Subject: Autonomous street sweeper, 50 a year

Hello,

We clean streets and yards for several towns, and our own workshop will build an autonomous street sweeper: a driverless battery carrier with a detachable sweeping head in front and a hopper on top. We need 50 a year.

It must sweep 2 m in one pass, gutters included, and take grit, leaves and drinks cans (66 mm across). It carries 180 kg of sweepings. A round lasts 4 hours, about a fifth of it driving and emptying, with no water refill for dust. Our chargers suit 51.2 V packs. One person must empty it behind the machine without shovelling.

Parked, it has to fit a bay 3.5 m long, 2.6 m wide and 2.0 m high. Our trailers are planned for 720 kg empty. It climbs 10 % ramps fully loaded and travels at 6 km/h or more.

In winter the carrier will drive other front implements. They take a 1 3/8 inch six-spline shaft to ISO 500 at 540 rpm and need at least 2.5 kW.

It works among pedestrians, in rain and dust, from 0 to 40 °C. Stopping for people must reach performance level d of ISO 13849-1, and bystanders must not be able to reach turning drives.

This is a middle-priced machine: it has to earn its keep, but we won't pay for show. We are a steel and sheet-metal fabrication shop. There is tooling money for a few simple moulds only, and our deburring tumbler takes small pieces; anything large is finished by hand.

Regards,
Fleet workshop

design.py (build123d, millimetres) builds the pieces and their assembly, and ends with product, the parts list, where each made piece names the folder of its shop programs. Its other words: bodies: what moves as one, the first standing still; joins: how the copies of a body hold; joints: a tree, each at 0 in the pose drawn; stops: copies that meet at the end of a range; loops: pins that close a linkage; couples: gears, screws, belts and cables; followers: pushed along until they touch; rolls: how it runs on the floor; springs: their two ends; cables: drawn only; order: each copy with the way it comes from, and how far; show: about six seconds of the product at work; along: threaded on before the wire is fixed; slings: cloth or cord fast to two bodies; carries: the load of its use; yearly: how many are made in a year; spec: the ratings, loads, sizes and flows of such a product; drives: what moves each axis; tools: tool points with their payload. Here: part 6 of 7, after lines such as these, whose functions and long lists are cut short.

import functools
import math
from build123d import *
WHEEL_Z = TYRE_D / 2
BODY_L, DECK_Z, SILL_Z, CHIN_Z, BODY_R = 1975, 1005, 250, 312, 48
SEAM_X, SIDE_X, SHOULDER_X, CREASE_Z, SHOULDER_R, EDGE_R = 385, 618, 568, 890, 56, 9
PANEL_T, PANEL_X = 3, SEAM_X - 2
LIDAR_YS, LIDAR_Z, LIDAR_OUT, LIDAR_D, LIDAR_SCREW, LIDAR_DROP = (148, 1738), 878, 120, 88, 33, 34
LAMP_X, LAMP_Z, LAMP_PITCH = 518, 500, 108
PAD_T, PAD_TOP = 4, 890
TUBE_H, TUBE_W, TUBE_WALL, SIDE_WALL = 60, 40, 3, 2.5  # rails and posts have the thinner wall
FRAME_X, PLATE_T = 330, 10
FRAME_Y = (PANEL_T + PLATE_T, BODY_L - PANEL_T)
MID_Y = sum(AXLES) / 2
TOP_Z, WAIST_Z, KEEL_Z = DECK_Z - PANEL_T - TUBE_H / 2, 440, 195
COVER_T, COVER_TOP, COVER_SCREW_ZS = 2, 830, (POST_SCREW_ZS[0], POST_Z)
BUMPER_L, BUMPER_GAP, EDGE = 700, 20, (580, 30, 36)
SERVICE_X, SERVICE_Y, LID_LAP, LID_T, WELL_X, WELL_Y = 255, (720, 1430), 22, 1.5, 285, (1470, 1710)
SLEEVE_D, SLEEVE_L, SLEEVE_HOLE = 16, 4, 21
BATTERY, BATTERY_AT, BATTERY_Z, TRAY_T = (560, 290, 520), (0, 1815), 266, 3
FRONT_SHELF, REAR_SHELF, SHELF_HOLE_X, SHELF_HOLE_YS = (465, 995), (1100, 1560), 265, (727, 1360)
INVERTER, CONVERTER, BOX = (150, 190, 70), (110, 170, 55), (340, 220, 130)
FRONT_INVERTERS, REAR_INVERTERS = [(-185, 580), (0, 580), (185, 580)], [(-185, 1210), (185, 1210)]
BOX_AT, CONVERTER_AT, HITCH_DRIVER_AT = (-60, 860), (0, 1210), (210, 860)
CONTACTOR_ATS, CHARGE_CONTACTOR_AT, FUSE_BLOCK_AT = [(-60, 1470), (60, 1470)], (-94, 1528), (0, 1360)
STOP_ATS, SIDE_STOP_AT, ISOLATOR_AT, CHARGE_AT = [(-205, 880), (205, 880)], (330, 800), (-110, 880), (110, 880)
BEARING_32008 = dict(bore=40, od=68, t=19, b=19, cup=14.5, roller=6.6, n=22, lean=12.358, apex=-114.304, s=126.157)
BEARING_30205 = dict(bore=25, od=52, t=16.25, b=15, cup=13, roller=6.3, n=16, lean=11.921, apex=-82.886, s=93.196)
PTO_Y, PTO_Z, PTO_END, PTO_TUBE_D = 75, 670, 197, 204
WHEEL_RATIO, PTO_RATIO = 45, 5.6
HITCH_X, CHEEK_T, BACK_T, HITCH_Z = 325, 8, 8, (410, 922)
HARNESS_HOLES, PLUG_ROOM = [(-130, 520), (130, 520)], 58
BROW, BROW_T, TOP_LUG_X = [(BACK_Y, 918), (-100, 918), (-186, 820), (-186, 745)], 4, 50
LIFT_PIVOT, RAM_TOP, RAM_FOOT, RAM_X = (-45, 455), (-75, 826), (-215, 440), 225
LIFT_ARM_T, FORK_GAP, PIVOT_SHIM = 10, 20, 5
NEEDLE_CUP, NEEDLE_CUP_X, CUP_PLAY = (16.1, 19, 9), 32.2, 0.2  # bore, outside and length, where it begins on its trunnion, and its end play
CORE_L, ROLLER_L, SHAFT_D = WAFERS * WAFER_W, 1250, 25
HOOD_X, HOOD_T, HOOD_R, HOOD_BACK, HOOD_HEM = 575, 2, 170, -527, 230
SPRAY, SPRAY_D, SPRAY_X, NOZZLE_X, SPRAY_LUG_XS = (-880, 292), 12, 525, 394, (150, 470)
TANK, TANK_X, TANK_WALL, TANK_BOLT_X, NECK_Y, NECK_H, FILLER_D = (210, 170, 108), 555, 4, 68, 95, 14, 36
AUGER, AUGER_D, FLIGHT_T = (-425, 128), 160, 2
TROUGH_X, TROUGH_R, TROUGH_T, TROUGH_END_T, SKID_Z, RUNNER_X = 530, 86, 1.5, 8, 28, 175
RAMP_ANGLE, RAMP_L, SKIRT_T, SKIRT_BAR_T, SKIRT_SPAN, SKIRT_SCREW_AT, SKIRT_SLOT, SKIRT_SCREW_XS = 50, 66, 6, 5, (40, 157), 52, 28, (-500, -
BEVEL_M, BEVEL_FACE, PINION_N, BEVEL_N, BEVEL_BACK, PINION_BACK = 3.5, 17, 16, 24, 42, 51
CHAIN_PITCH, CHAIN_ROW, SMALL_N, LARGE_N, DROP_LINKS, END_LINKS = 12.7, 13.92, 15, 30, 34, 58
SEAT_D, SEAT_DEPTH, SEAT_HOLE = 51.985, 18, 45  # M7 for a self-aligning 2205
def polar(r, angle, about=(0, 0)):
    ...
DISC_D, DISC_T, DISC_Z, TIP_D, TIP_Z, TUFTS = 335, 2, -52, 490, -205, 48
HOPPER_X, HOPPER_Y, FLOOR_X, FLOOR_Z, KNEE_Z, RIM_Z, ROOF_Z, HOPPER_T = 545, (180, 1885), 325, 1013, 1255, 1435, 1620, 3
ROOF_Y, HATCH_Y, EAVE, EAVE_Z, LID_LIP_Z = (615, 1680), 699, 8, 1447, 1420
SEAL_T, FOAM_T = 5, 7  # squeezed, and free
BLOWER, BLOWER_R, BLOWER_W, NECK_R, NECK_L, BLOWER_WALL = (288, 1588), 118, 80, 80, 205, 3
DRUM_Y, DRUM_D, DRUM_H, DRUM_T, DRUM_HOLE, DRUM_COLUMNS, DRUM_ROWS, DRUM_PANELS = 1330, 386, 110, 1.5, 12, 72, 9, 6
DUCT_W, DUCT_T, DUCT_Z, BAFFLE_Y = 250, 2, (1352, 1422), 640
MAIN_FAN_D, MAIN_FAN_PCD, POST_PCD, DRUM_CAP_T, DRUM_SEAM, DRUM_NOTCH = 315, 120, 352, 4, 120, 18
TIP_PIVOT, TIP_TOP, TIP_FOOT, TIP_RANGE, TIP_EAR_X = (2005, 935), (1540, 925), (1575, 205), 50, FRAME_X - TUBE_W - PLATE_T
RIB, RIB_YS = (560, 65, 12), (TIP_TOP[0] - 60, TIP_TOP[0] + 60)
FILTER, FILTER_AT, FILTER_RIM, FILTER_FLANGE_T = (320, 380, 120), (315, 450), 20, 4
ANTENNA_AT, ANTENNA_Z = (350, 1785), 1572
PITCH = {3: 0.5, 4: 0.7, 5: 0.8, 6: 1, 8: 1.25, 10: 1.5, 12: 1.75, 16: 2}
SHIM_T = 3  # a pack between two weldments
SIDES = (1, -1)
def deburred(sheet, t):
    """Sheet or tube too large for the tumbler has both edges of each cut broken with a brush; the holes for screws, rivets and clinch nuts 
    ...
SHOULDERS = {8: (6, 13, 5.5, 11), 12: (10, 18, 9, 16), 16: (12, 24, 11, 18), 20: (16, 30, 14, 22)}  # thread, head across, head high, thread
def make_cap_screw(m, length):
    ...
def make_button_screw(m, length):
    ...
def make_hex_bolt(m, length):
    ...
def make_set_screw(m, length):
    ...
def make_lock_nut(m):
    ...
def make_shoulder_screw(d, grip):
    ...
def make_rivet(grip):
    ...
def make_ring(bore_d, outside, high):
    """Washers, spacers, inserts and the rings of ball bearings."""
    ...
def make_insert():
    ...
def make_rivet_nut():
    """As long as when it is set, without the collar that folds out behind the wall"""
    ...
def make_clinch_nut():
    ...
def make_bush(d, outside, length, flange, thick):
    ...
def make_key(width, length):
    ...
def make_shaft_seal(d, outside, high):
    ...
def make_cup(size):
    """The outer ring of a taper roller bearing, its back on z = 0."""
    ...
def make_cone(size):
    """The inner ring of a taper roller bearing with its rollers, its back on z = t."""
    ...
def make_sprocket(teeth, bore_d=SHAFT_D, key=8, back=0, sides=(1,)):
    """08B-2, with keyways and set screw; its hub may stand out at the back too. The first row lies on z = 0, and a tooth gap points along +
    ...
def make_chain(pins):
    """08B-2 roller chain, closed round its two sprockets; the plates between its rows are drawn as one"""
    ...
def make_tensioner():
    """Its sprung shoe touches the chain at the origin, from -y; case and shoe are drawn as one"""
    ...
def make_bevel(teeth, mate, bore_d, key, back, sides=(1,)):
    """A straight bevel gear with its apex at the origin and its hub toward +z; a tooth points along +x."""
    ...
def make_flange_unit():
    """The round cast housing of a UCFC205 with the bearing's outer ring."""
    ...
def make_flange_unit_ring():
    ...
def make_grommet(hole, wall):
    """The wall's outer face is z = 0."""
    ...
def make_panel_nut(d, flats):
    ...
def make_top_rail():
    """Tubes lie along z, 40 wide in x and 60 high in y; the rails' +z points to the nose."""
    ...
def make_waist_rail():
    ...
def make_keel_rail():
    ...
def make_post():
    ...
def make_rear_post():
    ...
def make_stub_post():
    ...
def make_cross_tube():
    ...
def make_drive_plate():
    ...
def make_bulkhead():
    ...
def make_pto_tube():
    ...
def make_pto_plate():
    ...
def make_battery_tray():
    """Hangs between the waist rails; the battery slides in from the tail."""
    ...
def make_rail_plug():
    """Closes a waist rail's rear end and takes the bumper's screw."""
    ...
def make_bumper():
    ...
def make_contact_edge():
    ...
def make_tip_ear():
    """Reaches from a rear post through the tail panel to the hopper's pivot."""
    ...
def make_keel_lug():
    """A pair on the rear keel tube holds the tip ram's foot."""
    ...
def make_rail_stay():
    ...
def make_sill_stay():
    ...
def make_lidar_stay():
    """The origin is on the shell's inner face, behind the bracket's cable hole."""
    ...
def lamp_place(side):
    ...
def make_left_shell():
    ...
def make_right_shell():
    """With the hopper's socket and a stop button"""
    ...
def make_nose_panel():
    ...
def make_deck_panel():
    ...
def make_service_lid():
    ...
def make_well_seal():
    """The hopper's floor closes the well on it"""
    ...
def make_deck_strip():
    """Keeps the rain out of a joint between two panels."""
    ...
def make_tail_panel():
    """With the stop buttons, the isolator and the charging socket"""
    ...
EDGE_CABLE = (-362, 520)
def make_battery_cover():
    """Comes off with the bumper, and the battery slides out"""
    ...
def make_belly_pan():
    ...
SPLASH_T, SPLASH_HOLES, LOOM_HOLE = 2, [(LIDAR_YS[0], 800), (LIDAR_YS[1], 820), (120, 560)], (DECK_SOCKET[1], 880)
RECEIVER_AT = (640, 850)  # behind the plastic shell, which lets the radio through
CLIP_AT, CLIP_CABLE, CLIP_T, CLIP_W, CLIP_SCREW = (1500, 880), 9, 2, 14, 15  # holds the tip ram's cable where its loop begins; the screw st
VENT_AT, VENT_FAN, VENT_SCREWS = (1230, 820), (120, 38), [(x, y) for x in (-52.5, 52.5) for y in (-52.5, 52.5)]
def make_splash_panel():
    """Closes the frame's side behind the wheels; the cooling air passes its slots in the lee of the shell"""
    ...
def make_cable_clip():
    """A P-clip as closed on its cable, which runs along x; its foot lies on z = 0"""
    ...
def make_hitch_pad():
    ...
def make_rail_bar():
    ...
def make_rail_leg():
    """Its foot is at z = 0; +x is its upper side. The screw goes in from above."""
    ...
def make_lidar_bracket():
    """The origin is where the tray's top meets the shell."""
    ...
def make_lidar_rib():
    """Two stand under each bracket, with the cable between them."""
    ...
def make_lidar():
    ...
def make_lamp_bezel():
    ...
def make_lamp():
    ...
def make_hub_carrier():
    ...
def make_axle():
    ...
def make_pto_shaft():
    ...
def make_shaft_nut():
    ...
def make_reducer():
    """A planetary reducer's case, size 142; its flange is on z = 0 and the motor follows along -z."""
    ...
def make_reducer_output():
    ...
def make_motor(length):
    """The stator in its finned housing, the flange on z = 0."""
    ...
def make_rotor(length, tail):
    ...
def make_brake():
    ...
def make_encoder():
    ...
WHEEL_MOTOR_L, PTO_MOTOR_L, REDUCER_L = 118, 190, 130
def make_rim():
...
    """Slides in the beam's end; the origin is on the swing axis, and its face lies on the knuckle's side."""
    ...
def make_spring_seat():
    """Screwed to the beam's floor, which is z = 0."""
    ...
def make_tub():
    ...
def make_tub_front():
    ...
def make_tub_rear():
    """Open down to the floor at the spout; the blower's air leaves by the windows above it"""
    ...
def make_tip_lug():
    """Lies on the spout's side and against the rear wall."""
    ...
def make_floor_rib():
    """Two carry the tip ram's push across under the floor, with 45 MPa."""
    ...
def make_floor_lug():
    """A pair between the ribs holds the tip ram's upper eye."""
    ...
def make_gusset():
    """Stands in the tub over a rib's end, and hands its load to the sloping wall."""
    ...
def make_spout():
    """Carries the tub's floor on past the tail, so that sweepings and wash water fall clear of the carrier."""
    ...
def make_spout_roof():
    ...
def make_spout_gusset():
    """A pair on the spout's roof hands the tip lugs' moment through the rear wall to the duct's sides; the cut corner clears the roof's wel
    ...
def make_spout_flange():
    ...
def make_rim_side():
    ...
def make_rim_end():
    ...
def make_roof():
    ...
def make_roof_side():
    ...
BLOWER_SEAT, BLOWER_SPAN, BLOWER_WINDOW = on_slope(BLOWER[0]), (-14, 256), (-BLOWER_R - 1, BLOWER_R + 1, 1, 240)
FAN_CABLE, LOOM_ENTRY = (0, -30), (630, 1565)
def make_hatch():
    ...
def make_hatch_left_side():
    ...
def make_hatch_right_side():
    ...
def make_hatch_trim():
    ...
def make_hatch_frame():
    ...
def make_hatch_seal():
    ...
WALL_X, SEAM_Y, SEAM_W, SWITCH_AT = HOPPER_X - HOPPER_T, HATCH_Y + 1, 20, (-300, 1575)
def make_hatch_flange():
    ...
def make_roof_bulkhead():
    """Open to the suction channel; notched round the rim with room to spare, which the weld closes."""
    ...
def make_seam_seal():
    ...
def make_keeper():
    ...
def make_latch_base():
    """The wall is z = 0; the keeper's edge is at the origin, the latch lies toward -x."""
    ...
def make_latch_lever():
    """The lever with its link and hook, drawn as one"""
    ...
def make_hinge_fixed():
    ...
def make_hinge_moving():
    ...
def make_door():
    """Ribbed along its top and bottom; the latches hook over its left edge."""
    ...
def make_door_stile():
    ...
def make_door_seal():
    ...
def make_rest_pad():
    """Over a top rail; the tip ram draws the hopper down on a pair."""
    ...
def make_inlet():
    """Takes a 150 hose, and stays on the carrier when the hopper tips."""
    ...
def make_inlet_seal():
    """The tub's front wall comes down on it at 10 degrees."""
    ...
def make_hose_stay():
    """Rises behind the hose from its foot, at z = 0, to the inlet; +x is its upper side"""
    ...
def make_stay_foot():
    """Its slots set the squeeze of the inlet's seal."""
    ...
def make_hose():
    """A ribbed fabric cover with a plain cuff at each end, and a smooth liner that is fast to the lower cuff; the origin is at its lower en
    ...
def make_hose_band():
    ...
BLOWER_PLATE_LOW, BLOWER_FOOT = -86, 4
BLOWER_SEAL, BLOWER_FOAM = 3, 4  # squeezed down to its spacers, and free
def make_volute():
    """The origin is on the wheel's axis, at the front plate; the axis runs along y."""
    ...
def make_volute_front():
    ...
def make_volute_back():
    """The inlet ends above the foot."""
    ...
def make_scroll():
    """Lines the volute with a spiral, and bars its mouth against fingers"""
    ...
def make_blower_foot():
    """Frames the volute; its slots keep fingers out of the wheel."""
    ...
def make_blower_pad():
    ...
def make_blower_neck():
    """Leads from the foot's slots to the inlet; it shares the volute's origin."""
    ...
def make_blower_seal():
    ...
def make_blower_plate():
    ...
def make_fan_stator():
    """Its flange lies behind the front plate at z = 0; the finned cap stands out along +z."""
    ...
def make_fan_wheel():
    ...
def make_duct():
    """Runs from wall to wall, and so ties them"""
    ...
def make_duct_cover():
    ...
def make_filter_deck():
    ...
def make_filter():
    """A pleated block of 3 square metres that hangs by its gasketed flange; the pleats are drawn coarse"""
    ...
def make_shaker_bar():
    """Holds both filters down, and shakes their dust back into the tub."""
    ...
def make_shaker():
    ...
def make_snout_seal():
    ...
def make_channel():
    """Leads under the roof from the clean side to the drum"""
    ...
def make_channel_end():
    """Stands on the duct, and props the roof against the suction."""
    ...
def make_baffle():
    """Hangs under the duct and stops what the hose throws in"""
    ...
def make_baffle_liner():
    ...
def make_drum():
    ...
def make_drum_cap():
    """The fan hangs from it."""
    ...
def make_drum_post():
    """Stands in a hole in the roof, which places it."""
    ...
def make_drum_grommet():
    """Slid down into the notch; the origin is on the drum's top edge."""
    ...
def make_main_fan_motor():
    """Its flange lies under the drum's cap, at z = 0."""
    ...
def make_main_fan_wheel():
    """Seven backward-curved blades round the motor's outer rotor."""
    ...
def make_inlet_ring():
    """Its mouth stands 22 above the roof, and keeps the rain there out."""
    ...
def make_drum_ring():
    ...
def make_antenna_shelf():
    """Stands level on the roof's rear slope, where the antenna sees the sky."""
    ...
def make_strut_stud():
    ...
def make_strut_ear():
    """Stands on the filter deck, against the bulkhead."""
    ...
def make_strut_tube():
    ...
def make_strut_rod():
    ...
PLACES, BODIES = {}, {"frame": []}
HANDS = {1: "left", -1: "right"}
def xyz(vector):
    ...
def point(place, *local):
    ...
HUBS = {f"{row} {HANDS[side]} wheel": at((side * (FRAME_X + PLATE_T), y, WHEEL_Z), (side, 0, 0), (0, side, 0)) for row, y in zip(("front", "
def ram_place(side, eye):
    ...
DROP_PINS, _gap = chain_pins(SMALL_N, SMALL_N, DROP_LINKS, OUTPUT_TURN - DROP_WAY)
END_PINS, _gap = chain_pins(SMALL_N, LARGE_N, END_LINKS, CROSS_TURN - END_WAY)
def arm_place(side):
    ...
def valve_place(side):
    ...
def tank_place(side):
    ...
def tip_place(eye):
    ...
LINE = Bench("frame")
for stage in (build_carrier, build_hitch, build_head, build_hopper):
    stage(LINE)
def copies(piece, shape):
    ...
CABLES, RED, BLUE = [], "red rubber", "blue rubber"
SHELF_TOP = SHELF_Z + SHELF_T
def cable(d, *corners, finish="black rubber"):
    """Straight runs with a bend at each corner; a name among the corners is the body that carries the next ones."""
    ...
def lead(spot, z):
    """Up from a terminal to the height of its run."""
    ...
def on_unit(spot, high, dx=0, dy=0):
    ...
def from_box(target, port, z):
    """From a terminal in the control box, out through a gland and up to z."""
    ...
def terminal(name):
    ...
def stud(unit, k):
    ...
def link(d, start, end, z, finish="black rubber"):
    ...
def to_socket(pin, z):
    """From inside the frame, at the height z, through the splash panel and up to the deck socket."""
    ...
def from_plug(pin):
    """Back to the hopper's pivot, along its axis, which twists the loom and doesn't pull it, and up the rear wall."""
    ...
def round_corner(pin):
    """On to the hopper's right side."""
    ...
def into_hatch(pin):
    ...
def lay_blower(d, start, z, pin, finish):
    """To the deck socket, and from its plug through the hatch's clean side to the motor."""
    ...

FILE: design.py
def lay_supply():
    plus, minus = ((*p, BATTERY_Z + BATTERY[2] + 16) for p in feet_at([BATTERY_AT], BATTERY_POLES))
    pole, converter = (lambda k, end: on_unit(CONTACTOR_ATS[k], 80, 0, 15 * end)), (lambda dx, dy: on_unit(CONVERTER_AT, CONVERTER[2], dx, dy))
    switch, socket = (lambda dx, dz: [(ISOLATOR_AT[0] + dx, BODY_L - y, ISOLATOR_AT[1] + dz) for y in (55, 125)]), (lambda dx: [(CHARGE_AT[0] + dx, BODY_L - y, CHARGE_AT[1]) for y in (45, 95)])
    feed, ways = on_unit(FUSE_BLOCK_AT, 46, *BLOCK_FEED), [on_unit(FUSE_BLOCK_AT, 46, *way) for way in BLOCK_WAYS]
    link(14, plus, stud("Main fuse", 0), 875, RED)
    cable(14, *lead(stud("Main fuse", 3), ISOLATOR_AT[1] + 25), (ISOLATOR_AT[0] - 10, BATTERY_AT[1] - 60, ISOLATOR_AT[1] + 25), *switch(-10, 0)[::-1], finish=RED)
    cable(14, *switch(10, 0), *lead(pole(0, 1), ISOLATOR_AT[1])[::-1], finish=RED)
    link(14, pole(0, -1), pole(1, -1), 640, RED)
    link(14, pole(1, 1), feed, 680, RED)
    link(14, minus, stud("Bus bar", 3), 875)
    link(14, pole(0, 1), stud("Control fuse", 0), 630, RED)
    link(4, stud("Control fuse", 3), stud("Precharge unit", 0), 600, RED)
    link(6, stud("Precharge unit", 1), ways[7], 580, RED)
    charge = lambda dx, dy: on_unit(CHARGE_CONTACTOR_AT, 80 if dy else 68, dx, dy)
    cable(8, *socket(-8), (-94, BATTERY_AT[1] - 40, 835), *lead(charge(0, 15), 835)[::-1], finish=RED)
    link(8, charge(0, -15), stud("Charge fuse", 0), 620, RED)
    link(14, stud("Charge fuse", 3), stud("Main fuse", 3), 610, RED)
    cable(8, *socket(8), *lead(stud("Bus bar", 2), 850)[::-1])
    link(4, stud("Control fuse", 3), stud("Control converter", 0), 650, RED)
    link(4, stud("Bus bar", 0), stud("Control converter", 1), 590)
    link(6, ways[7], converter(-48, 55), 600, RED)
    link(6, stud("Bus bar", 0), converter(48, 55), 610)
    for way, starts, finish in ((-1, ways, RED), (1, [stud("Bus bar", k % 3) for k in range(7)], "black rubber")):
        for k, spot in enumerate(FRONT_INVERTERS + REAR_INVERTERS):
            z, end = 725 + 10 * k + 25 * way + 25, on_unit(spot, INVERTER[2], 68 * way, 62)
            link(8, starts[k], end, z, finish)
        lay_blower(6, starts[5], 870, (3.1 * way, 2.5), finish)
        cable(6, *lead(starts[6], 850), *to_socket((9.3 * way, 2.5), 850), finish=finish)
    out = lambda r, z: (*polar(r, DRUM_SEAM, (0, DRUM_Y)), z)
    level = ROOF_Z + DRUM_H - DRUM_NOTCH / 2
    cable(12, *from_plug((0, -9)), (-290, HOPPER_Y[1] + 22, EAVE_Z + 10), (-215, ROOF_Y[1] + 10, ROOF_Z + 14), out(320, ROOF_Z + 14), out(270, level), out(75, level))
    link(8, converter(-48, -55), stud("Board fuse", 0), 590)
    cable(8, *from_box(terminal("supply"), 14, 604), *lead(stud("Board fuse", 3), 604)[::-1])
    ram, clip = (lambda e: point(tip_place(TIP_TOP), 70, 0, e)), (lambda dy: (FRAME_X - CLIP_CABLE / 2 - CLIP_T, CLIP_AT[0] + dy, CLIP_AT[1]))
    # From its clip the tip ram's cable hangs in a loop between shelf and battery, which unrolls as the motor rises by 360.
    cable(CLIP_CABLE, *lead(on_unit(HITCH_DRIVER_AT, CONVERTER[2], 25, 30), 700), (235, 1250, 700), clip(-100), clip(120), (250, 1620, 600), "tip ram", ram(-325), ram(-205))
    link(8, converter(48, -55), on_unit(HITCH_DRIVER_AT, CONVERTER[2], 0, 50), 625)
    safety, coils = (lambda dx, dy=0: on_unit(BOX_AT, 14 + SAFETY[2], SAFETY_AT[0] + dx, SAFETY_AT[1] + dy)), [on_unit(spot, 68, -22) for spot in CONTACTOR_ATS]
    cable(5, *from_box(safety(70, -8), 13, 660), *lead(stud("Control converter", 3), 660)[::-1])
    cable(5, *from_box(safety(-30, -8), 33, 645), *lead(coils[0], 645)[::-1])
    link(5, on_unit(CONTACTOR_ATS[0], 68, 22), coils[1], 585)
    link(5, on_unit(CONTACTOR_ATS[1], 68, 22), stud("Precharge unit", 3), 575)
    cable(5, *from_box(safety(-68, 8), 30, 670), *lead(charge(-22, 0), 670)[::-1])
    cable(5, *from_box(safety(-60, -8), 31, 915), (-100, BATTERY_AT[1] - 60, 915), (CHARGE_AT[0], BODY_L - 110, CHARGE_AT[1] + 12), (CHARGE_AT[0], BODY_L - 45, CHARGE_AT[1] + 12))
    edge, (y, z) = FRAME_Y[1] + BUMPER_GAP + TUBE_H + EDGE[1] / 2, SPLASH_HOLES[1]
    cable(5, *from_box(safety(10, 8), 34, z + 4), (-250, y - 120, z + 4), (-250, y, z + 4), (EDGE_CABLE[0], y, z + 4), (EDGE_CABLE[0], y + 90, z - 60), (EDGE_CABLE[0], BODY_L - 70, EDGE_CABLE[1]), (EDGE_CABLE[0], edge, EDGE_CABLE[1]), (EDGE_CABLE[0], edge, WAIST_Z), (-EDGE[0] / 2, edge, WAIST_Z))
    torque_off = [on_unit(spot, INVERTER[2], -68, -40) for spot in FRONT_INVERTERS + REAR_INVERTERS[::-1]]
    cable(5, *from_box(safety(-40, -8), 21, 630), *lead(torque_off[0], 630)[::-1])
    for a, b in zip(torque_off, torque_off[1:]):
        link(5, (a[0], a[1] + 10, a[2]), b, 635)
    buttons = [[(x + dx, BODY_L - y, z) for y in (50, 100)] for x, z in STOP_ATS for dx in (-4, 4)]
    cable(6, *from_box(safety(-50), 12, 900), *buttons[0][::-1])
    cable(6, *buttons[1], *buttons[2][::-1])
    beside, receiver = [[(x - SIDE_X, SIDE_STOP_AT[0] + dy, SIDE_STOP_AT[1]) for x in (50, 110)] for dy in (-4, 4)], [(FRAME_X - x, *RECEIVER_AT) for x in (48, 110)]
    through = lambda e: [(x, LIDAR_YS[0] + e, SPLASH_HOLES[0][1] + 4) for x in (-420, -250)]
    cable(5, *buttons[3], (STOP_ATS[1][0], BATTERY_AT[1], 925), (-200, MID_Y, 925), *through(-3)[::-1], *beside[0][::-1])
    cable(5, *beside[1], *through(3), *to_socket((0, 10), SPLASH_HOLES[0][1] + 40))
    cable(6, *into_hatch((0, 10)), (SWITCH_AT[0], SEAM_Y - 120, SWITCH_AT[1] - 10), (SWITCH_AT[0], SEAM_Y - SEAL_T - 50, SWITCH_AT[1]))
    cable(6, *from_box(safety(-10, -8), 32, RECEIVER_AT[1] - 30), (100, BOX_AT[1], RECEIVER_AT[1]), *receiver[::-1])
    cable(4, *lead(stud("Control converter", 2), 700), (FRAME_X - 80, VENT_AT[0] + 80, 700), (FRAME_X - 20, VENT_AT[0], 700), (FRAME_X - 20, VENT_AT[0], VENT_AT[1] - VENT_FAN[0] / 2))
    hole = lambda lift: point(BLOWER_SEAT, FAN_CABLE[0] + 4.5, FAN_CABLE[1] - 3.5, lift)
    cable(4, "hatch", (8, BLOWER[0] - 4, BLOWER[1] - 50), hole(18), hole(-32), (170, 272, 1450), (170, 560, 1545), (170, HATCH_Y - 40, 1590), "hopper", (110, HATCH_Y - 30, 1465), (90, FILTER_AT[1] + 60, 1465), (20, FILTER_AT[1] + 60, 1463), (20, FILTER_AT[1] + 23, 1463))
    link(5, terminal("stop"), safety(0), SHELF_TOP + 85)
    computer = lambda dx, dy: on_unit(BOX_AT, 14 + COMPUTER[2], COMPUTER_AT[0] + dx, dy)
    link(5, terminal("CAN"), computer(-55, 0), SHELF_TOP + 90)
    link(4, safety(55, 8), computer(-55, 58), SHELF_TOP + 85)
    front = [on_unit(spot, INVERTER[2], 68, -40) for spot in FRONT_INVERTERS] + [on_unit(HITCH_DRIVER_AT, CONVERTER[2], 0, -20)]
    rear = [on_unit(spot, INVERTER[2], 68, -40) for spot in REAR_INVERTERS]
    for nodes, port, dy in ((front, 3, -20), (rear, 16, 20)):
        cable(5, *from_box(computer(-55, dy), port, 580), *lead(nodes[0], 580)[::-1], finish=BLUE)
        for a, b in zip(nodes, nodes[1:]):
            link(5, (a[0], a[1] + 10, a[2]), b, 572, BLUE)
    link(5, on_unit(REAR_INVERTERS[1], INVERTER[2], 68, -20), (60, plus[1], BATTERY_Z + BATTERY[2]), 820, BLUE)
    lay_blower(5, on_unit(HITCH_DRIVER_AT, CONVERTER[2], 0, -5), 850, (0, -3.5), BLUE)
    for side, ports in ((1, (8, 18)), (-1, (4, 15))):
        pin, (x, y) = (8 * side, -6), (side * ANTENNA_AT[0], ANTENNA_AT[1])
        cable(5, *from_box(computer(30 + 8 * side, -10), 9 if side > 0 else 28, 830), (-120 + pin[0], 1300, 830), *to_socket(pin, 830))
        cable(5, *round_corner(pin)[:-1], (-HOPPER_X - 30, y + 25 + 4 * side, 1538), (x - 45, y + 25 + 4 * side, 1538), (x, y, 1543), (x, y, ANTENNA_Z - 14))
        for (y, high), port in zip(SPLASH_HOLES, ports):
            z = LIDAR_Z - LIDAR_DROP
            cable(6, *from_box(safety(30 + 20 * side, 10 if port > 9 else -10), port, high), (side * 250, y, high - 3), (side * 420, y, high - 3), (side * 540, y, z), (side * (SIDE_X + LIDAR_OUT), y, z), (side * (SIDE_X + LIDAR_OUT), y, LIDAR_Z))


def lay_drives():
    for (name, hub), spot, port in zip(HUBS.items(), (FRONT_INVERTERS[2], FRONT_INVERTERS[0], *REAR_INVERTERS[::-1]), (17, 11, 19, 10)):
        side, y = math.copysign(1, hub.position.X), hub.position.Y
        hole, ahead = (side * SHELF_HOLE_X, SHELF_HOLE_YS[y > MID_Y]), math.copysign(1, y - MID_Y)
        starts = [lead(on_unit(spot, INVERTER[2], 68 * side, 25), 610), lead(on_unit(spot, INVERTER[2], 68 * side, -5), 630), from_box(terminal(name), port, 655)]
        for d, start, (dx, dy), (x, z), low in zip((14, 6, 5), starts, ((0, 4 * ahead), (-5, -8 * ahead), (5, -8 * ahead)), ((122, 84), (27, 29), (60, 54)), (437, 420, 408)):
            cable(d, *start, *[(hole[0] + dx, hole[1] + dy, level) for level in (start[-1][2], SHELF_TOP + 44, low - 5)], *lead((side * x, y, WHEEL_Z + z), low - 5)[::-1], finish="orange rubber" if d > 10 else "black rubber")
    motor_end = PTO_Y + PLATE_T + REDUCER_L + PTO_MOTOR_L
    for d, dy, end, z in ((20, 25, (0, motor_end - 40, PTO_Z + 84), 860), (6, -5, (0, motor_end + 11, PTO_Z + 29), 785)):
        link(d, on_unit(FRONT_INVERTERS[1], INVERTER[2], -62, dy), end, z, "orange rubber" if d > 10 else "black rubber")


def lay_head(side):
    hand, (x, z) = HANDS[side], HARNESS_HOLES[side > 0]
    upper, lower = (point(lamp_place(side), 0, end * LAMP_PITCH / 2, -17) for end in SIDES)
    cable(5, *from_box(terminal(f"{hand} lamps"), 5 if side > 0 else 2, 595), (side * 240, 700, 595), (side * 240, 345, 595), (side * 240, 120, 560), (upper[0], 120, 560), upper)
    cable(5, lower, (lower[0], 70, lower[2]), (upper[0], 70, upper[2] - 6), (upper[0], upper[1], upper[2] - 6))
    plug_y, socket_y = (FRAME_Y[0] + e for e in HEAD_SOCKET_ENDS)
    socket = lambda dx, dz, high, y=645: [(x + dx, y, high), (x + dx, 440, high), (x + dx, 330, z + dz), (x + dx, socket_y, z + dz)]
    plug = lambda dx, dz: [(x + dx, plug_y - e, z + dz) for e in (0, 42)]
    cable(9, *lead(on_unit(HITCH_DRIVER_AT, CONVERTER[2], 25 * side, -50), 628), *socket(0, 9, 628, 735))
    cable(9, *plug(0, 9), f"{hand} ram", *[point(ram_place(side, RAM_TOP), 70, 0, e) for e in (-275, -205)])
    cap, arm = Vector(point(tank_place(side), 0, NECK_Y, TANK[2] + NECK_H + 8)), lambda dx, y, high: point(arm_place(side), side * dx, y, high)
    hang = lambda e: ["lift", (x + e, -240, 395), (x + e, -350, 380), "head"]
    past = lambda e: [(x + e, -490 + e, 350), (420, -490 + e, 350)] if side > 0 else [(x + e, -480, 386), (x + e, -566 - e, 386), (-385, -566 - e, 386), (-432, -545 - e, 392)]
    loom = lambda e: [*hang(e), *past(e), (side * 436, -500 + side * e, 428)]
    cable(6, *from_box(terminal(f"{hand} pump"), 6 if side > 0 else 1, 600), *socket(-8, -7, 600))
    cable(6, *plug(-8, -7), *loom(-8), cap - (side * 70, 0, 0), cap - (side * 34, 0, 0))
    cable(9, *from_box(terminal(f"{hand} disc"), 7 if side > 0 else 0, 612)[:-1], *socket(8, -7, 612))
    cable(9, *plug(8, -7), *loom(8), (side * 690, -482, 428), (side * 800, -540, 385), f"{hand} arm", arm(-13, -150, 42), arm(-13, -240, 42), arm(-13, -264, 42))
    if side < 0:
        motor = (AUGER_FACE - 80, AUGER[0] + 41, AUGER[1])
        cable(9, *from_box(terminal("auger"), 20, 640), *socket(0, 0, 640))
        cable(9, *plug(0, 0), "lift", (x, -230, 380), (x, -310, 330), "head", (x - 10, -240, 215), (-480, -240, 200), (motor[0], -300, 170), (motor[0], -335, motor[2]), motor)
    valve = lambda dx: point(valve_place(side), dx, 0, 36)
    cable(6, "head", cap + (side * 20, -27, 0), (side * 590, -540, 425), (side * 600, -545, 350), (side * 680, -535, 346), valve(-105), valve(-50))
    cable(8, "head", valve(18), valve(75), f"{hand} arm", arm(30, -40, 70), arm(13, -150, 42), arm(13, -238, 42), arm(72, -262, 36), arm(72, -388, 5), arm(11, -388, 0))
    tip = lambda e: (side * SPRAY_X, *polar(SPRAY_LEG + e, SPRAY_TILT, SPRAY))
    cable(8, "head", cap - (0, 34, 0), cap - (0, 105, 0), (side * 490, -610, 405), (side * 490, -690, 405), (side * 515, -770, 368), tip(60), tip(FITTING_L))


lay_supply()
lay_drives()
for side in SIDES:
    lay_head(side)


if __name__ == "__main__":
    assembly = Compound(children=[
        *copies("Waist rail", make_waist_rail()),  # Waist rail
        *copies("Post", make_post()),  # Post
        *copies("Rear post", make_rear_post()),  # Rear post
        *copies("Top rail", make_top_rail()),  # Top rail
        *copies("Stub post", make_stub_post()),  # Stub post
        *copies("Keel rail", make_keel_rail()),  # Keel rail
        *copies("Drive plate", make_drive_plate()),  # Drive plate
        *copies("Rail stay", make_rail_stay()),  # Rail stay
        *copies("Sill stay", make_sill_stay()),  # Sill stay
        *copies("Lidar stay", make_lidar_stay()),  # Lidar stay
        *copies("Cross tube", make_cross_tube()),  # Cross tube
        *copies("Bulkhead", make_bulkhead()),  # Bulkhead
        *copies("PTO tube", make_pto_tube()),  # PTO tube
        *copies("PTO plate", make_pto_plate()),  # PTO plate
        *copies("Battery tray", make_battery_tray()),  # Battery tray
        *copies("Rivet nut M6", make_rivet_nut()),  # Rivet nut M6
        *copies("Wheel reducer", make_reducer()),  # Wheel reducer
        *copies("Wheel reducer output", make_reducer_output()),  # Wheel reducer output
        *copies("Wheel motor", make_motor(WHEEL_MOTOR_L)),  # Wheel motor
        *copies("Wheel motor rotor", make_rotor(WHEEL_MOTOR_L, 57)),  # Wheel motor rotor
        *copies("Wheel encoder", make_encoder()),  # Wheel encoder
        *copies("Wheel brake", make_brake()),  # Wheel brake
        *copies("Hub carrier", make_hub_carrier()),  # Hub carrier
        *copies("Bearing 32008 cup", make_cup(BEARING_32008)),  # Bearing 32008 cup
        *copies("Bearing 32008 cone", make_cone(BEARING_32008)),  # Bearing 32008 cone
        *copies("Hub seal", make_shaft_seal(50, 68, 8)),  # Hub seal
        *copies("Axle", make_axle()),  # Axle
        *copies("Shaft nut", make_shaft_nut()),  # Shaft nut
        *copies("Key 10x80", make_key(10, 80)),  # Key 10x80
        *copies("Cap screw M6x20, thread lock", make_cap_screw(6, 20)),  # Cap screw M6x20, thread lock
        *copies("Cap screw M10x35, thread lock", make_cap_screw(10, 35)),  # Cap screw M10x35, thread lock
        *copies("Head socket", make_head_socket()),  # Head socket
        *copies("Panel nut M40", make_panel_nut(40, 46)),  # Panel nut M40
        *copies("Control box", make_control_box()),  # Control box
        *copies("Output board", make_output_board()),  # Output board
        *copies("Cap screw M3x8, thread lock", make_cap_screw(3, 8)),  # Cap screw M3x8, thread lock
        *copies("Computer", make_module(COMPUTER, 7)),  # Computer
        *copies("Cap screw M6x12, thread lock", make_cap_screw(6, 12)),  # Cap screw M6x12, thread lock
        *copies("Cap screw M6x12, nylon patch", make_cap_screw(6, 12)),  # Cap screw M6x12, nylon patch
        *copies("Safety controller", make_module(SAFETY)),  # Safety controller
        *copies("Control box lid", make_control_box_lid()),  # Control box lid
        *copies("Cap screw M5x12, thread lock", make_cap_screw(5, 12)),  # Cap screw M5x12, thread lock
        *copies("Front shelf", make_front_shelf()),  # Front shelf
        *copies("Inverter", make_module(INVERTER, 9)),  # Inverter
        *copies("Rear shelf", make_rear_shelf()),  # Rear shelf
        *copies("Hitch driver", make_module(CONVERTER)),  # Hitch driver
        *copies("Converter", make_module(CONVERTER, 7)),  # Converter
        *copies("Fuse block", make_fuse_block()),  # Fuse block
        *copies("Contactor", make_contactor()),  # Contactor
        *copies("Main fuse", make_stud_block(2)),  # Main fuse
        *copies("Charge fuse", make_stud_block(2)),  # Charge fuse
        *copies("Control fuse", make_stud_block(2)),  # Control fuse
        *copies("Board fuse", make_stud_block(2)),  # Board fuse
        *copies("Bus bar", make_stud_block(4)),  # Bus bar
        *copies("Precharge unit", make_stud_block(4)),  # Precharge unit
        *copies("Control converter", make_stud_block(4)),  # Control converter
        *copies("Button screw M6x20, thread lock", make_button_screw(6, 20)),  # Button screw M6x20, thread lock
        *copies("Grommet 35x6", make_grommet(35, 6)),  # Grommet 35x6
        *copies("PTO reducer", make_reducer()),  # PTO reducer
        *copies("PTO reducer output", make_reducer_output()),  # PTO reducer output
        *copies("PTO motor", make_motor(PTO_MOTOR_L)),  # PTO motor
        *copies("PTO motor rotor", make_rotor(PTO_MOTOR_L, 13)),  # PTO motor rotor
        *copies("PTO encoder", make_encoder()),  # PTO encoder
        *copies("PTO shaft", make_pto_shaft()),  # PTO shaft
        *copies("Battery", make_battery()),  # Battery
        *copies("Hex bolt M10x20, thread lock", make_hex_bolt(10, 20)),  # Hex bolt M10x20, thread lock
        *copies("Cap screw M10x20, thread lock", make_cap_screw(10, 20)),  # Cap screw M10x20, thread lock
        *copies("Belly pan", deburred(make_belly_pan(), COVER_T)),  # Belly pan
        *copies("Button screw M6x16, thread lock", make_button_screw(6, 16)),  # Button screw M6x16, thread lock
        *copies("Splash panel", deburred(make_splash_panel(), SPLASH_T)),  # Splash panel
        *copies("Grommet 20x2", make_grommet(20, 2)),  # Grommet 20x2
        *copies("Grommet 35x2", make_grommet(35, 2)),  # Grommet 35x2
        *copies("Vent fan", make_vent_fan()),  # Vent fan
        *copies("Stop receiver", make_stop_receiver()),  # Stop receiver
        *copies("Antenna", make_antenna()),  # Antenna
        *copies("Panel nut M20", make_panel_nut(20, 24)),  # Panel nut M20
        *copies("Left shell", make_left_shell()),  # Left shell
        *copies("Lamp bezel", make_lamp_bezel()),  # Lamp bezel
        *copies("Lamp", make_lamp()),  # Lamp
        *copies("Large washer M8", make_ring(8.4, 24, 2)),  # Large washer M8
        *copies("Button screw M8x16, nylon patch", make_button_screw(8, 16)),  # Button screw M8x16, nylon patch
        *copies("Rail bar", make_rail_bar()),  # Rail bar
        *copies("Rail leg", make_rail_leg()),  # Rail leg
        *copies("Cap screw M8x30, thread lock", make_cap_screw(8, 30)),  # Cap screw M8x30, thread lock
        *copies("Lidar bracket", make_lidar_bracket()),  # Lidar bracket
        *copies("Lidar rib", make_lidar_rib()),  # Lidar rib
        *copies("Lidar", make_lidar()),  # Lidar
        *copies("Lidar window", make_ring(LIDAR_D - 12, LIDAR_D, 30)),  # Lidar window
        *copies("Cap screw M6x16, thread lock", make_cap_screw(6, 16)),  # Cap screw M6x16, thread lock
        *copies("Right shell", make_right_shell()),  # Right shell
        *copies("Tail panel", deburred(make_tail_panel(), PANEL_T)),  # Tail panel
        *copies("Stop button", make_stop_button()),  # Stop button
        *copies("Panel nut M22", make_panel_nut(22, 27)),  # Panel nut M22
        *copies("Isolator", make_isolator()),  # Isolator
        *copies("Charging socket", make_charging_socket()),  # Charging socket
        *copies("Nose panel", deburred(make_nose_panel(), PANEL_T)),  # Nose panel
        *copies("Deck panel", deburred(make_deck_panel(), PANEL_T)),  # Deck panel
        *copies("Deck strip", make_deck_strip()),  # Deck strip
        *copies("Deck socket", make_deck_socket()),  # Deck socket
        *copies("Rim", make_rim()),  # Rim
        *copies("Tyre", make_tyre()),  # Tyre
        *copies("Hex bolt M12x20, thread lock", make_hex_bolt(12, 20)),  # Hex bolt M12x20, thread lock
        *copies("Hub cap", make_hub_cap()),  # Hub cap
        *copies("Hitch back", deburred(make_hitch_back(), BACK_T)),  # Hitch back
        *copies("Ram ear", make_ram_ear()),  # Ram ear
        *copies("Pivot ear", make_pivot_ear()),  # Pivot ear
        *copies("Brow", deburred(make_brow(), BROW_T)),  # Brow
        *copies("Cheek", deburred(make_cheek(), CHEEK_T)),  # Cheek
        *copies("Top lug", make_top_lug()),  # Top lug
        *copies("Hitch pad", deburred(make_hitch_pad(), PAD_T)),  # Hitch pad
        *copies("Hex bolt M10x25, thread lock", make_hex_bolt(10, 25)),  # Hex bolt M10x25, thread lock
        *copies("PTO guard", make_pto_guard()),  # PTO guard
        *copies("Cap screw M5x10, thread lock", make_cap_screw(5, 10)),  # Cap screw M5x10, thread lock
        *copies("Lift tube", make_lift_tube()),  # Lift tube
        *copies("Coupler", make_coupler()),  # Coupler
        *copies("Lift arm", deburred(make_lift_arm(), LIFT_ARM_T)),  # Lift arm
        *copies("Bush 20", make_bush(20, 23, 16.5, 30, 1.5)),  # Bush 20
        *copies("Short bush 20", make_bush(20, 23, 11.5, 30, 1.5)),  # Short bush 20
        *copies("Ram", make_ram()),  # Ram
        *copies("Ram rod", make_ram_rod()),  # Ram rod
        *copies("Shoulder screw 16x120", make_shoulder_screw(16, 120)),  # Shoulder screw 16x120
        *copies("Lock nut M12", make_lock_nut(12)),  # Lock nut M12
        *copies("Shoulder screw 20x40", make_shoulder_screw(20, 40)),  # Shoulder screw 20x40
        *copies("Lock nut M16", make_lock_nut(16)),  # Lock nut M16
        *copies("Beam", make_beam()),  # Beam
        *copies("Front bar", make_front_bar()),  # Front bar
        *copies("Spray lug", make_spray_lug()),  # Spray lug
        *copies("Spray bar", make_spray_bar()),  # Spray bar
        *copies("End plate", deburred(make_end_plate(), PLATE_T)),  # End plate
        *copies("Strap", make_strap()),  # Strap
        *copies("Bridge", make_bridge()),  # Bridge
        *copies("Shaft cover", make_shaft_cover()),  # Shaft cover
        *copies("Bearing plate", make_bearing_plate()),  # Bearing plate
        *copies("Tie", deburred(make_tie(), TIE_WALL)),  # Tie
        *copies("Shaft rest", make_shaft_rest()),  # Shaft rest
        *copies("Trough lug", make_trough_lug()),  # Trough lug
        *copies("Castor sleeve", make_castor_sleeve()),  # Castor sleeve
        *copies("Tower", make_tower()),  # Tower
        *copies("Fork plate", make_fork_plate()),  # Fork plate
        *copies("Gear foot", make_gear_foot()),  # Gear foot
        *copies("Gear case", make_gear_case()),  # Gear case
        *copies("Output shaft", make_output_shaft()),  # Output shaft
        *copies("Key 8x20", make_key(8, 20)),  # Key 8x20
        *copies("Bevel wheel", make_bevel(BEVEL_N, PINION_N, SHAFT_D, 8, BEVEL_BACK, SIDES)),  # Bevel wheel
        *copies("Bearing 30205 cup", make_cup(BEARING_30205)),  # Bearing 30205 cup
        *copies("Bearing 30205 cone", make_cone(BEARING_30205)),  # Bearing 30205 cone
        *copies("Blind cap", make_blind_cap()),  # Blind cap
        *copies("Open cap", make_open_cap()),  # Open cap
        *copies("Output seal", make_shaft_seal(25, 40, 7)),  # Output seal
        *copies("Cartridge", make_cartridge()),  # Cartridge
        *copies("Input seal", make_shaft_seal(35, 52, 7)),  # Input seal
        *copies("Input shaft", make_input_shaft()),  # Input shaft
        *copies("Key 6x18", make_key(6, 18)),  # Key 6x18
        *copies("Key 8x25", make_key(8, 25)),  # Key 8x25
        *copies("Bevel pinion", make_bevel(PINION_N, BEVEL_N, 18, 6, PINION_BACK)),  # Bevel pinion
        *copies("Large washer M5", make_ring(5.3, 24, 2)),  # Large washer M5
        *copies("Breather plug", make_hex_bolt(12, 10)),  # Breather plug
        *copies("Button screw M8x8, thread lock", make_button_screw(8, 8)),  # Button screw M8x8, thread lock
        *copies("Button screw M8x35, thread lock", make_button_screw(8, 35)),  # Button screw M8x35, thread lock
        *copies("Spray nozzle", make_spray_nozzle()),  # Spray nozzle
        *copies("Bar fitting", make_bar_fitting()),  # Bar fitting
        *copies("Hood", deburred(make_hood(), HOOD_T)),  # Hood
        *copies("Hood end", make_hood_end()),  # Hood end
        *copies("Clinch nut M6", make_clinch_nut()),  # Clinch nut M6
        *copies("Lip strip", make_lip_strip()),  # Lip strip
        *copies("Skirt", make_skirt()),  # Skirt
        *copies("Skirt bar", deburred(make_skirt_bar(), SKIRT_BAR_T)),  # Skirt bar
        *copies("Button screw M6x12, thread lock", make_button_screw(6, 12)),  # Button screw M6x12, thread lock
        *copies("Button screw M6x8, thread lock", make_button_screw(6, 8)),  # Button screw M6x8, thread lock
        *copies("Core tube", make_core_tube()),  # Core tube
        *copies("Core disc", make_core_disc()),  # Core disc
        *copies("Drive bar", make_drive_bar()),  # Drive bar
        *copies("Wafer", make_wafer()),  # Wafer
        *copies("Retainer", make_retainer()),  # Retainer
        *copies("Chain pan", make_chain_pan()),  # Chain pan
        *copies("Insert M5", make_insert()),  # Insert M5
        *copies("Chain tensioner", make_tensioner()),  # Chain tensioner
        *copies("Button screw M5x12, thread lock", make_button_screw(5, 12)),  # Button screw M5x12, thread lock
        *copies("Sprocket 30", make_sprocket(LARGE_N, *ROLLER_KEY[:2], ROLLER_HUB_BACK, SIDES)),  # Sprocket 30
        *copies("Set screw M6x8, thread lock", make_set_screw(6, 8)),  # Set screw M6x8, thread lock
        *copies("Pan lid", make_pan_lid()),  # Pan lid
        *copies("Button screw M5x10, thread lock", make_button_screw(5, 10)),  # Button screw M5x10, thread lock
        *copies("Flange unit", make_flange_unit()),  # Flange unit
        *copies("Flange unit ring", make_flange_unit_ring()),  # Flange unit ring
        *copies("Set screw M6x5, thread lock", make_set_screw(6, 5)),  # Set screw M6x5, thread lock
        *copies("Cross shaft", make_cross_shaft()),  # Cross shaft
        *copies("Shaft spacer", make_ring(SHAFT_D + 0.1, 32, 9)),  # Shaft spacer
        *copies("Drop plate", make_drop_plate()),  # Drop plate
        *copies("Sprocket 15", make_sprocket(SMALL_N)),  # Sprocket 15
        *copies("Drop chain", make_chain(DROP_PINS)),  # Drop chain
        *copies("End chain", make_chain(END_PINS)),  # End chain
        *copies("Drop cover", make_drop_cover()),  # Drop cover
        *copies("Cap screw M5x20, thread lock", make_cap_screw(5, 20)),  # Cap screw M5x20, thread lock
        *copies("Chain cap", make_chain_cap()),  # Chain cap
        *copies("Trough", deburred(make_trough(), TROUGH_T)),  # Trough
        *copies("Ramp", deburred(make_ramp(), TROUGH_T)),  # Ramp
        *copies("Trough left end", make_trough_left_end()),  # Trough left end
        *copies("Trough right end", make_trough_right_end()),  # Trough right end
        *copies("Chute side", make_chute_side()),  # Chute side
        *copies("Chute back", deburred(make_chute_back(), TROUGH_T)),  # Chute back
        *copies("Chute front", make_chute_front()),  # Chute front
        *copies("Auger tube", make_auger_tube()),  # Auger tube
        *copies("Auger hub", make_auger_hub()),  # Auger hub

        *copies("Short flight", make_flight(*FLIGHTS["Short flight"][1:], True)),  # Short flight
        *copies("Long flight", make_flight(*FLIGHTS["Long flight"][1:], False)),  # Long flight
        *copies("Auger plate", make_auger_plate()),  # Auger plate
        *copies("Funnel", make_funnel()),  # Funnel
        *copies("Washer M6", make_ring(6.4, 12, 1.6)),  # Washer M6
        *copies("Castor post", make_castor_post()),  # Castor post
        *copies("Castor head", make_castor_head()),  # Castor head
        *copies("Castor fork", make_castor_fork()),  # Castor fork
        *copies("Castor wheel", make_castor_wheel()),  # Castor wheel
        *copies("Cap screw M8x50", make_cap_screw(8, 50)),  # Cap screw M8x50
        *copies("Lock nut M8", make_lock_nut(8)),  # Lock nut M8
        *copies("Tank", make_tank()),  # Tank
        *copies("Large washer M6", make_ring(6.4, 30, 3)),  # Large washer M6
        *copies("Cap screw M6x130, thread lock", make_cap_screw(6, 130)),  # Cap screw M6x130, thread lock
        *copies("Tank cap", make_tank_cap()),  # Tank cap
        *copies("Knuckle", make_knuckle()),  # Knuckle
        *copies("Bush 16", make_bush(16, 18, 12, 24, 1.5)),  # Bush 16
        *copies("Arm tube", make_arm_tube()),  # Arm tube
        *copies("Arm cheek", make_arm_cheek()),  # Arm cheek
        *copies("Motor plate", make_motor_plate()),  # Motor plate
        *copies("Disc motor", make_disc_motor()),  # Disc motor
        *copies("Disc motor shaft", make_disc_motor_shaft()),  # Disc motor shaft
        *copies("Key 6x20", make_key(6, 20)),  # Key 6x20
        *copies("Disc nozzle", make_disc_nozzle()),  # Disc nozzle
        *copies("Hose clamp", make_hose_clamp()),  # Hose clamp
        *copies("Cable clip", make_cable_clip()),  # Cable clip
        *copies("Cap screw M6x45, thread lock", make_cap_screw(6, 45)),  # Cap screw M6x45, thread lock
        *copies("Disc hub", make_disc_hub()),  # Disc hub
        *copies("Disc plate", deburred(make_disc_plate(), DISC_T)),  # Disc plate
        *copies("Cap screw M6x10, thread lock", make_cap_screw(6, 10)),  # Cap screw M6x10, thread lock
        *copies("Disc brush", make_disc_brush()),  # Disc brush
        *copies("Cap screw M8x16, thread lock", make_cap_screw(8, 16)),  # Cap screw M8x16, thread lock
        *copies("Shoulder screw 16x60", make_shoulder_screw(16, 60)),  # Shoulder screw 16x60
        *copies("Shoulder screw 20x80", make_shoulder_screw(20, 80)),  # Shoulder screw 20x80
        *copies("Swing spring", make_swing_spring()),  # Swing spring
        *copies("Spring seat", make_spring_seat()),  # Spring seat
        *copies("Plunger", make_plunger()),  # Plunger
        *copies("Cap screw M12x20, thread lock", make_cap_screw(12, 20)),  # Cap screw M12x20, thread lock
        *copies("Valve", make_valve()),  # Valve
        *copies("Valve fitting", make_valve_fitting()),  # Valve fitting
        *copies("PTO yoke", make_pto_yoke()),  # PTO yoke
        *copies("Cross", make_cross()),  # Cross
        *copies("Outer tube", make_outer_tube()),  # Outer tube
        *copies("Inner tube", make_inner_tube()),  # Inner tube
        *copies("Cardan boot", make_cardan_boot()),  # Cardan boot
        *copies("Gearbox yoke", make_gearbox_yoke()),  # Gearbox yoke
        *copies("Needle cup", make_ring(*NEEDLE_CUP)),  # Needle cup
        *copies("Cap screw M12x50, thread lock", make_cap_screw(12, 50)),  # Cap screw M12x50, thread lock
        *copies("Set screw M8x10, thread lock", make_set_screw(8, 10)),  # Set screw M8x10, thread lock
        *copies("Tub", deburred(make_tub(), HOPPER_T)),  # Tub
        *copies("Tub front", deburred(make_tub_front(), HOPPER_T)),  # Tub front
        *copies("Tub rear", deburred(make_tub_rear(), HOPPER_T)),  # Tub rear
        *copies("Inlet", make_inlet()),  # Inlet
        *copies("Spout", deburred(make_spout(), HOPPER_T)),  # Spout
        *copies("Spout roof", deburred(make_spout_roof(), HOPPER_T)),  # Spout roof
        *copies("Spout gusset", make_spout_gusset()),  # Spout gusset
        *copies("Spout flange", deburred(make_spout_flange(), HOPPER_T)),  # Spout flange
        *copies("Filter deck", make_filter_deck()),  # Filter deck
        *copies("Duct", deburred(make_duct(), DUCT_T)),  # Duct
        *copies("Duct cover", make_duct_cover()),  # Duct cover
        *copies("Baffle", make_baffle()),  # Baffle
        *copies("Rim side", make_rim_side()),  # Rim side
        *copies("Rim end", make_rim_end()),  # Rim end
        *copies("Strut stud", make_strut_stud()),  # Strut stud
        *copies("Roof side", deburred(make_roof_side(), HOPPER_T)),  # Roof side
        *copies("Roof", deburred(make_roof(), HOPPER_T)),  # Roof
        *copies("Roof bulkhead", make_roof_bulkhead()),  # Roof bulkhead
        *copies("Strut ear", make_strut_ear()),  # Strut ear
        *copies("Antenna shelf", make_antenna_shelf()),  # Antenna shelf
        *copies("Drum post", make_drum_post()),  # Drum post
        *copies("Drum", make_drum()),  # Drum
        *copies("Drum ring", deburred(make_drum_ring(), HOPPER_T)),  # Drum ring
        *copies("Baffle liner", make_baffle_liner()),  # Baffle liner
        *copies("Seam seal", make_seam_seal()),  # Seam seal
        *copies("Hatch switch", make_hatch_switch()),  # Hatch switch
        *copies("Snout seal", make_snout_seal()),  # Snout seal
        *copies("Filter", make_filter()),  # Filter
        *copies("Shaker bar", make_shaker_bar()),  # Shaker bar
        *copies("Shaker", make_shaker()),  # Shaker
        *copies("Drum cap", deburred(make_drum_cap(), DRUM_CAP_T)),  # Drum cap
        *copies("Hatch", deburred(make_hatch(), HOPPER_T)),  # Hatch
        *copies("Hatch left side", deburred(make_hatch_left_side(), HOPPER_T)),  # Hatch left side
        *copies("Hatch right side", deburred(make_hatch_right_side(), HOPPER_T)),  # Hatch right side
        *copies("Hatch trim", make_hatch_trim()),  # Hatch trim
        *copies("Grommet 35x3", make_grommet(35, 3)),  # Grommet 35x3
        *copies("Hatch frame", deburred(make_hatch_frame(), HOPPER_T)),  # Hatch frame
        *copies("Hatch flange", make_hatch_flange()),  # Hatch flange
        *copies("Keeper", make_keeper()),  # Keeper
        *copies("Hatch seal", make_hatch_seal()),  # Hatch seal
        *copies("Grommet 20x3", make_grommet(20, 3)),  # Grommet 20x3
        *copies("Blower seal", make_blower_seal()),  # Blower seal
        *copies("Seal spacer", make_ring(6.4, 10, BLOWER_SEAL)),  # Seal spacer
        *copies("Volute", make_volute()),  # Volute
        *copies("Volute front", make_volute_front()),  # Volute front
        *copies("Volute back", make_volute_back()),  # Volute back
        *copies("Blower foot", deburred(make_blower_foot(), BLOWER_FOOT)),  # Blower foot
        *copies("Scroll", make_scroll()),  # Scroll
        *copies("Blower pad", make_blower_pad()),  # Blower pad
        *copies("Blower neck", make_blower_neck()),  # Blower neck
        *copies("Button screw M5x16", make_button_screw(5, 16)),  # Button screw M5x16
        *copies("Lock nut M5", make_lock_nut(5)),  # Lock nut M5
        *copies("Blower plate", make_blower_plate()),  # Blower plate
        *copies("Blower motor", make_fan_stator()),  # Blower motor
        *copies("Blower wheel", make_fan_wheel()),  # Blower wheel
        *copies("Gas strut", make_strut_tube()),  # Gas strut
        *copies("Gas strut rod", make_strut_rod()),  # Gas strut rod
        *copies("Shoulder screw 8x12, thread lock", make_shoulder_screw(8, 12)),  # Shoulder screw 8x12, thread lock
        *copies("Hinge leaf", make_hinge_fixed()),  # Hinge leaf
        *copies("Hinge flap", make_hinge_moving()),  # Hinge flap
        *copies("Rivet 5x6", make_rivet(6)),  # Rivet 5x6
        *copies("Latch base", make_latch_base()),  # Latch base
        *copies("Latch lever", make_latch_lever()),  # Latch lever
        *copies("Door", deburred(make_door(), HOPPER_T)),  # Door
        *copies("Door stile", deburred(make_door_stile(), HOPPER_T)),  # Door stile
        *copies("Door seal", make_door_seal()),  # Door seal
        *copies("Roller stub", make_roller_stub()),  # Roller stub
        *copies("Short tie", make_short_tie()),  # Short tie
        *copies("Bearing arm", make_bearing_arm()),  # Bearing arm
        *copies("Case cover", make_case_cover()),  # Case cover
        *copies("Key 10x36", make_key(10, 36)),  # Key 10x36
        *copies("Bearing 2205 outer", make_ring(34, 52, SEAT_DEPTH)),  # Bearing 2205 outer
        *copies("Bearing 2205 inner", make_ring(SHAFT_D, 34, SEAT_DEPTH)),  # Bearing 2205 inner
        *copies("Runner", make_runner()),  # Runner
        *copies("Clean-out plug", make_clean_out_plug()),  # Clean-out plug
        *copies("Shim pack 10", make_ring(10.2, 22, SHIM_T)),  # Shim pack 10
        *copies("Washer M10", make_ring(10.5, 20, 2)),  # Washer M10
        *copies("Tower block", make_tower_block()),  # Tower block
        *copies("Link ear", make_link_ear()),  # Link ear
        *copies("Pitch link", make_pitch_link()),  # Pitch link
        *copies("Pitch link end", make_pitch_link_end()),  # Pitch link end
        *copies("Link ball", make_link_ball()),  # Link ball
        *copies("Cardan bell", make_cardan_bell()),  # Cardan bell
        *copies("Shim pack 20", make_ring(20.2, 36, PIVOT_SHIM)),  # Shim pack 20
        *copies("Shoulder screw 16x40", make_shoulder_screw(16, 40)),  # Shoulder screw 16x40
        *copies("Shoulder screw 16x30", make_shoulder_screw(16, 30)),  # Shoulder screw 16x30
        *copies("Rail plug", make_rail_plug()),  # Rail plug
        *copies("Bumper", deburred(make_bumper(), TUBE_WALL)),  # Bumper
        *copies("Contact edge", make_contact_edge()),  # Contact edge
        *copies("Tip ear", make_tip_ear()),  # Tip ear
        *copies("Keel lug", make_keel_lug()),  # Keel lug
        *copies("Service lid", deburred(make_service_lid(), LID_T)),  # Service lid
        *copies("Well seal", make_well_seal()),  # Well seal
        *copies("Battery cover", deburred(make_battery_cover(), COVER_T)),  # Battery cover
        *copies("Vent filter", make_vent_filter()),  # Vent filter
        *copies("Tip ram", make_tip_ram()),  # Tip ram
        *copies("Tip ram rod", make_tip_ram_rod()),  # Tip ram rod
        *copies("Tip lug", make_tip_lug()),  # Tip lug
        *copies("Floor rib", deburred(make_floor_rib(), RIB[2])),  # Floor rib
        *copies("Floor lug", make_floor_lug()),  # Floor lug
        *copies("Gusset", make_gusset()),  # Gusset
        *copies("Rest pad", make_rest_pad()),  # Rest pad
        *copies("Inlet seal", make_inlet_seal()),  # Inlet seal
        *copies("Hose stay", make_hose_stay()),  # Hose stay
        *copies("Stay foot", make_stay_foot()),  # Stay foot
        *copies("Channel", make_channel()),  # Channel
        *copies("Channel end", make_channel_end()),  # Channel end
        *copies("Drum grommet", make_drum_grommet()),  # Drum grommet
        *copies("Main fan motor", make_main_fan_motor()),  # Main fan motor
        *copies("Main fan wheel", make_main_fan_wheel()),  # Main fan wheel
        *copies("Inlet ring", make_inlet_ring()),  # Inlet ring
        *copies("Gland 5", make_gland(5)),  # Gland 5
        *copies("Gland 6", make_gland(6)),  # Gland 6
        *copies("Gland 8", make_gland(8)),  # Gland 8
        *copies("Gland 9", make_gland(9)),  # Gland 9
        *copies("Blanking plug", make_gland(0)),  # Blanking plug
        *copies("Box breather", make_gland(0)),  # Box breather
        *copies("Large washer M10", make_ring(10.5, 30, 2.5)),  # Large washer M10
        *copies("Shell sleeve", make_ring(8.4, SLEEVE_D, SLEEVE_L)),  # Shell sleeve
        *copies("Bumper spacer", make_ring(13, 30, BUMPER_GAP)),  # Bumper spacer
        *copies("Cap screw M12x40, thread lock", make_cap_screw(12, 40)),  # Cap screw M12x40, thread lock
        *copies("Cap screw M6x25, thread lock", make_cap_screw(6, 25)),  # Cap screw M6x25, thread lock
        *copies("Thin shim pack 20", make_ring(20.2, 36, SHIM_T)),  # Thin shim pack 20
        *copies("Shoulder screw 20x25", make_shoulder_screw(20, 25)),  # Shoulder screw 20x25
        *copies("Hose band", make_hose_band()),  # Hose band
        *copies("Hose", make_hose()),  # Hose
    ])

# ================================================================ product
GREY, SHADE, BLACK, YELLOW = "#bab9b5 paint", "#858585 paint", "#2a2a2a paint", "#d8b312 paint"
STEEL, SHEET_AL, BAR_AL = "mild steel S235", "aluminium 5052-H32", "aluminium 6061-T6"


def made(material, finish, *names):
    return {name: {"folder": name.lower().replace(" ", "_"), "material": material, "finish": finish} for name in names}


def bought(what, material, finish, parts, **words):
    """parts: the grams of each piece of the unit."""
    return {name: {"bought": what, "material": material, "finish": finish, "grams": grams, **words} for name, grams in parts.items()}


def thread(d, start, end, male=False, pitch=None):
    return {"male": male, "d": d, "pitch": pitch or PITCH[d], "from": xyz(start), "to": xyz(end)}


def tapped_at(m, points, z0, z1):
    return [thread(m, (*p, z0), (*p, z1)) for p in points]


STANDARDS = {"Cap screw": "ISO4762", "Button screw": "ISO7380", "Hex bolt": "ISO4017", "Set screw": "ISO4026", "Lock nut": "ISO7040", "Washer": "ISO7089", "Rivet": "RIVET"}
WHEEL_DRIVE = f"wheel drive: 48 V 1.5 kW servo motor with planetary reducer {WHEEL_RATIO}:1, 24 V 10 N m spring brake and absolute encoder"
PTO_DRIVE = f"PTO drive: 48 V 3 kW servo motor with planetary reducer {PTO_RATIO}:1 and encoder"
CARDAN = "telescopic cardan shaft, series 1, 1 3/8 inch six-spline yoke with clamp bolt and 70 N m slip clutch, and 25 keyed yoke"
WHEEL = "wheel 24 x 8-12, all-terrain tyre on a two-part rim, five holes on 114.3"
RAM = "linear actuator 24 V 6000 N, stroke 100, self-locking lead screw, end stops, limit switches and potentiometer"
SCANNER = "outdoor safety lidar 360 degrees, PL d, with two OSSD outputs and measuring data, 24 V 10 W"
TIP_RAM = "linear actuator 24 V 10000 N, stroke 370, self-locking lead screw with safety nut, hand crank, end stops, limit switches and potentiometer"

PIECES = {
    **made(STEEL, BLACK, "Waist rail", "Post", "Rear post", "Top rail", "Stub post", "Keel rail", "Drive plate", "Rail stay", "Sill stay", "Lidar stay", "Tip ear", "Keel lug", "Rail plug", "Bumper", "Cross tube", "Battery tray", "Bulkhead", "PTO tube", "PTO plate",
           "Hitch back", "Ram ear", "Pivot ear", "Link ear", "Brow", "Cheek", "Top lug", "Lift tube", "Coupler", "Lift arm",
           "Beam", "Front bar", "Spray lug", "End plate", "Strap", "Bridge", "Shaft cover", "Bearing plate", "Bearing arm", "Tie", "Short tie", "Shaft rest", "Trough lug", "Castor sleeve", "Tower", "Fork plate", "Skirt bar",
           "Auger plate", "Arm tube", "Arm cheek", "Motor plate", "Pan lid"),
    **made(STEEL, SHADE, "Trough", "Ramp", "Trough left end", "Trough right end", "Runner", "Chute side", "Chute back", "Chute front"),
    **made("phosphor bronze", "bronze", "Tower block"),
    **made(SHEET_AL, YELLOW, "Hood", "Hood end"),
    **made(STEEL, "zinc steel", "Core tube", "Core disc", "Drive bar", "Retainer", "Drop plate", "Disc hub", "Auger tube", "Auger hub"),
    **made("structural steel S355", "zinc steel", "Roller stub"),
    **made("steel DC01", YELLOW, "Disc plate", "PTO guard"),
    **made("steel C45", "blackened steel", "Axle", "PTO shaft", "Input shaft", "Output shaft", "Cross shaft"),
    **made("stainless steel 304", "stainless steel", "Spray bar"),
    **made("spring steel", "blackened steel", "Swing spring"),
    **made(SHEET_AL, GREY, "Nose panel", "Deck panel", "Tail panel", "Hitch pad", "Tub", "Tub front", "Tub rear", "Duct", "Duct cover", "Baffle", "Roof", "Roof side", "Drum cap",
           "Battery cover", "Service lid", "Tip lug", "Floor rib", "Floor lug", "Gusset", "Channel", "Channel end", "Stay foot",
           "Spout", "Spout roof", "Spout gusset", "Spout flange", "Filter deck", "Roof bulkhead", "Strut ear", "Antenna shelf", "Drum ring", "Shaker bar",
           "Hatch", "Hatch left side", "Hatch right side", "Hatch frame", "Hatch flange", "Keeper", "Door", "Door stile", "Lidar bracket", "Lidar rib", "Volute", "Volute back", "Blower foot"),
    **made(SHEET_AL, SHADE, "Drum", "Volute front", "Blower plate"),
    **made(SHEET_AL, BLACK, "Belly pan", "Splash panel"),
    **made(SHEET_AL, "aluminium", "Front shelf", "Rear shelf"),
    **made(BAR_AL, GREY, "Rail bar", "Rail leg", "Inlet", "Hose stay", "Rim side", "Rim end", "Strut stud", "Drum post"),
    **made(BAR_AL, YELLOW, "Gear case", "Gear foot", "Blind cap", "Open cap", "Cartridge", "Case cover"),
    **made(BAR_AL, "aluminium", "Hub carrier", "Spring seat"),
    **made(BAR_AL, BLACK, "Knuckle", "Castor post"),
    **made("ABS", GREY, "Left shell", "Right shell"),
    **made("ASA", "#a5a4a0 plastic", "Lamp bezel"),
    **made("PP", "#2a2a2a plastic", "Hub cap"),
    **made("PA12", BLACK, "Funnel", "Drop cover", "Chain cap", "Chain pan"),
    **made("PA12", GREY, "Blower neck"),
    **made("PA12", "#2a2a2a plastic", "Plunger", "Scroll"),
    **made("HDPE", "#b4b5b4 plastic", "Tank"),
    **made("rubber EPDM", "black rubber", "Lip strip", "Skirt", "Baffle liner", "Hatch trim", "Blower pad", "Rest pad"),
    **made("rubber EPDM", "#b4b3af rubber", "Deck strip"),
    **made("foam", "black rubber", "Hatch seal", "Door seal", "Snout seal", "Seam seal", "Blower seal", "Well seal"),
    **made("foam", "#b4b3af rubber", "Inlet seal"),
    **made("FR4", "green", "Output board"),

    **{name: {"bought": f"{STANDARDS[kind]} {size}"} for name in PLACES for kind, _, size in [name.split(",")[0].rpartition(" ")] if kind in STANDARDS},
    **{name: {"bought": f"shoulder screw ISO 7379 {d} x {grip}, M{SHOULDERS[d][0]}", "material": "steel", "finish": "zinc steel",
              "threads": [thread(SHOULDERS[d][0], (0, 0, -grip), (0, 0, -grip - SHOULDERS[d][3]), True)]}
       for name in PLACES if name.startswith("Shoulder screw") for d, grip in [map(int, name.split(",")[0].split()[-1].split("x"))]},
    **{name: {"bought": f"parallel key DIN 6885 A {name.split()[-1]}", "material": "steel", "finish": "steel"} for name in PLACES if name.startswith("Key ")},
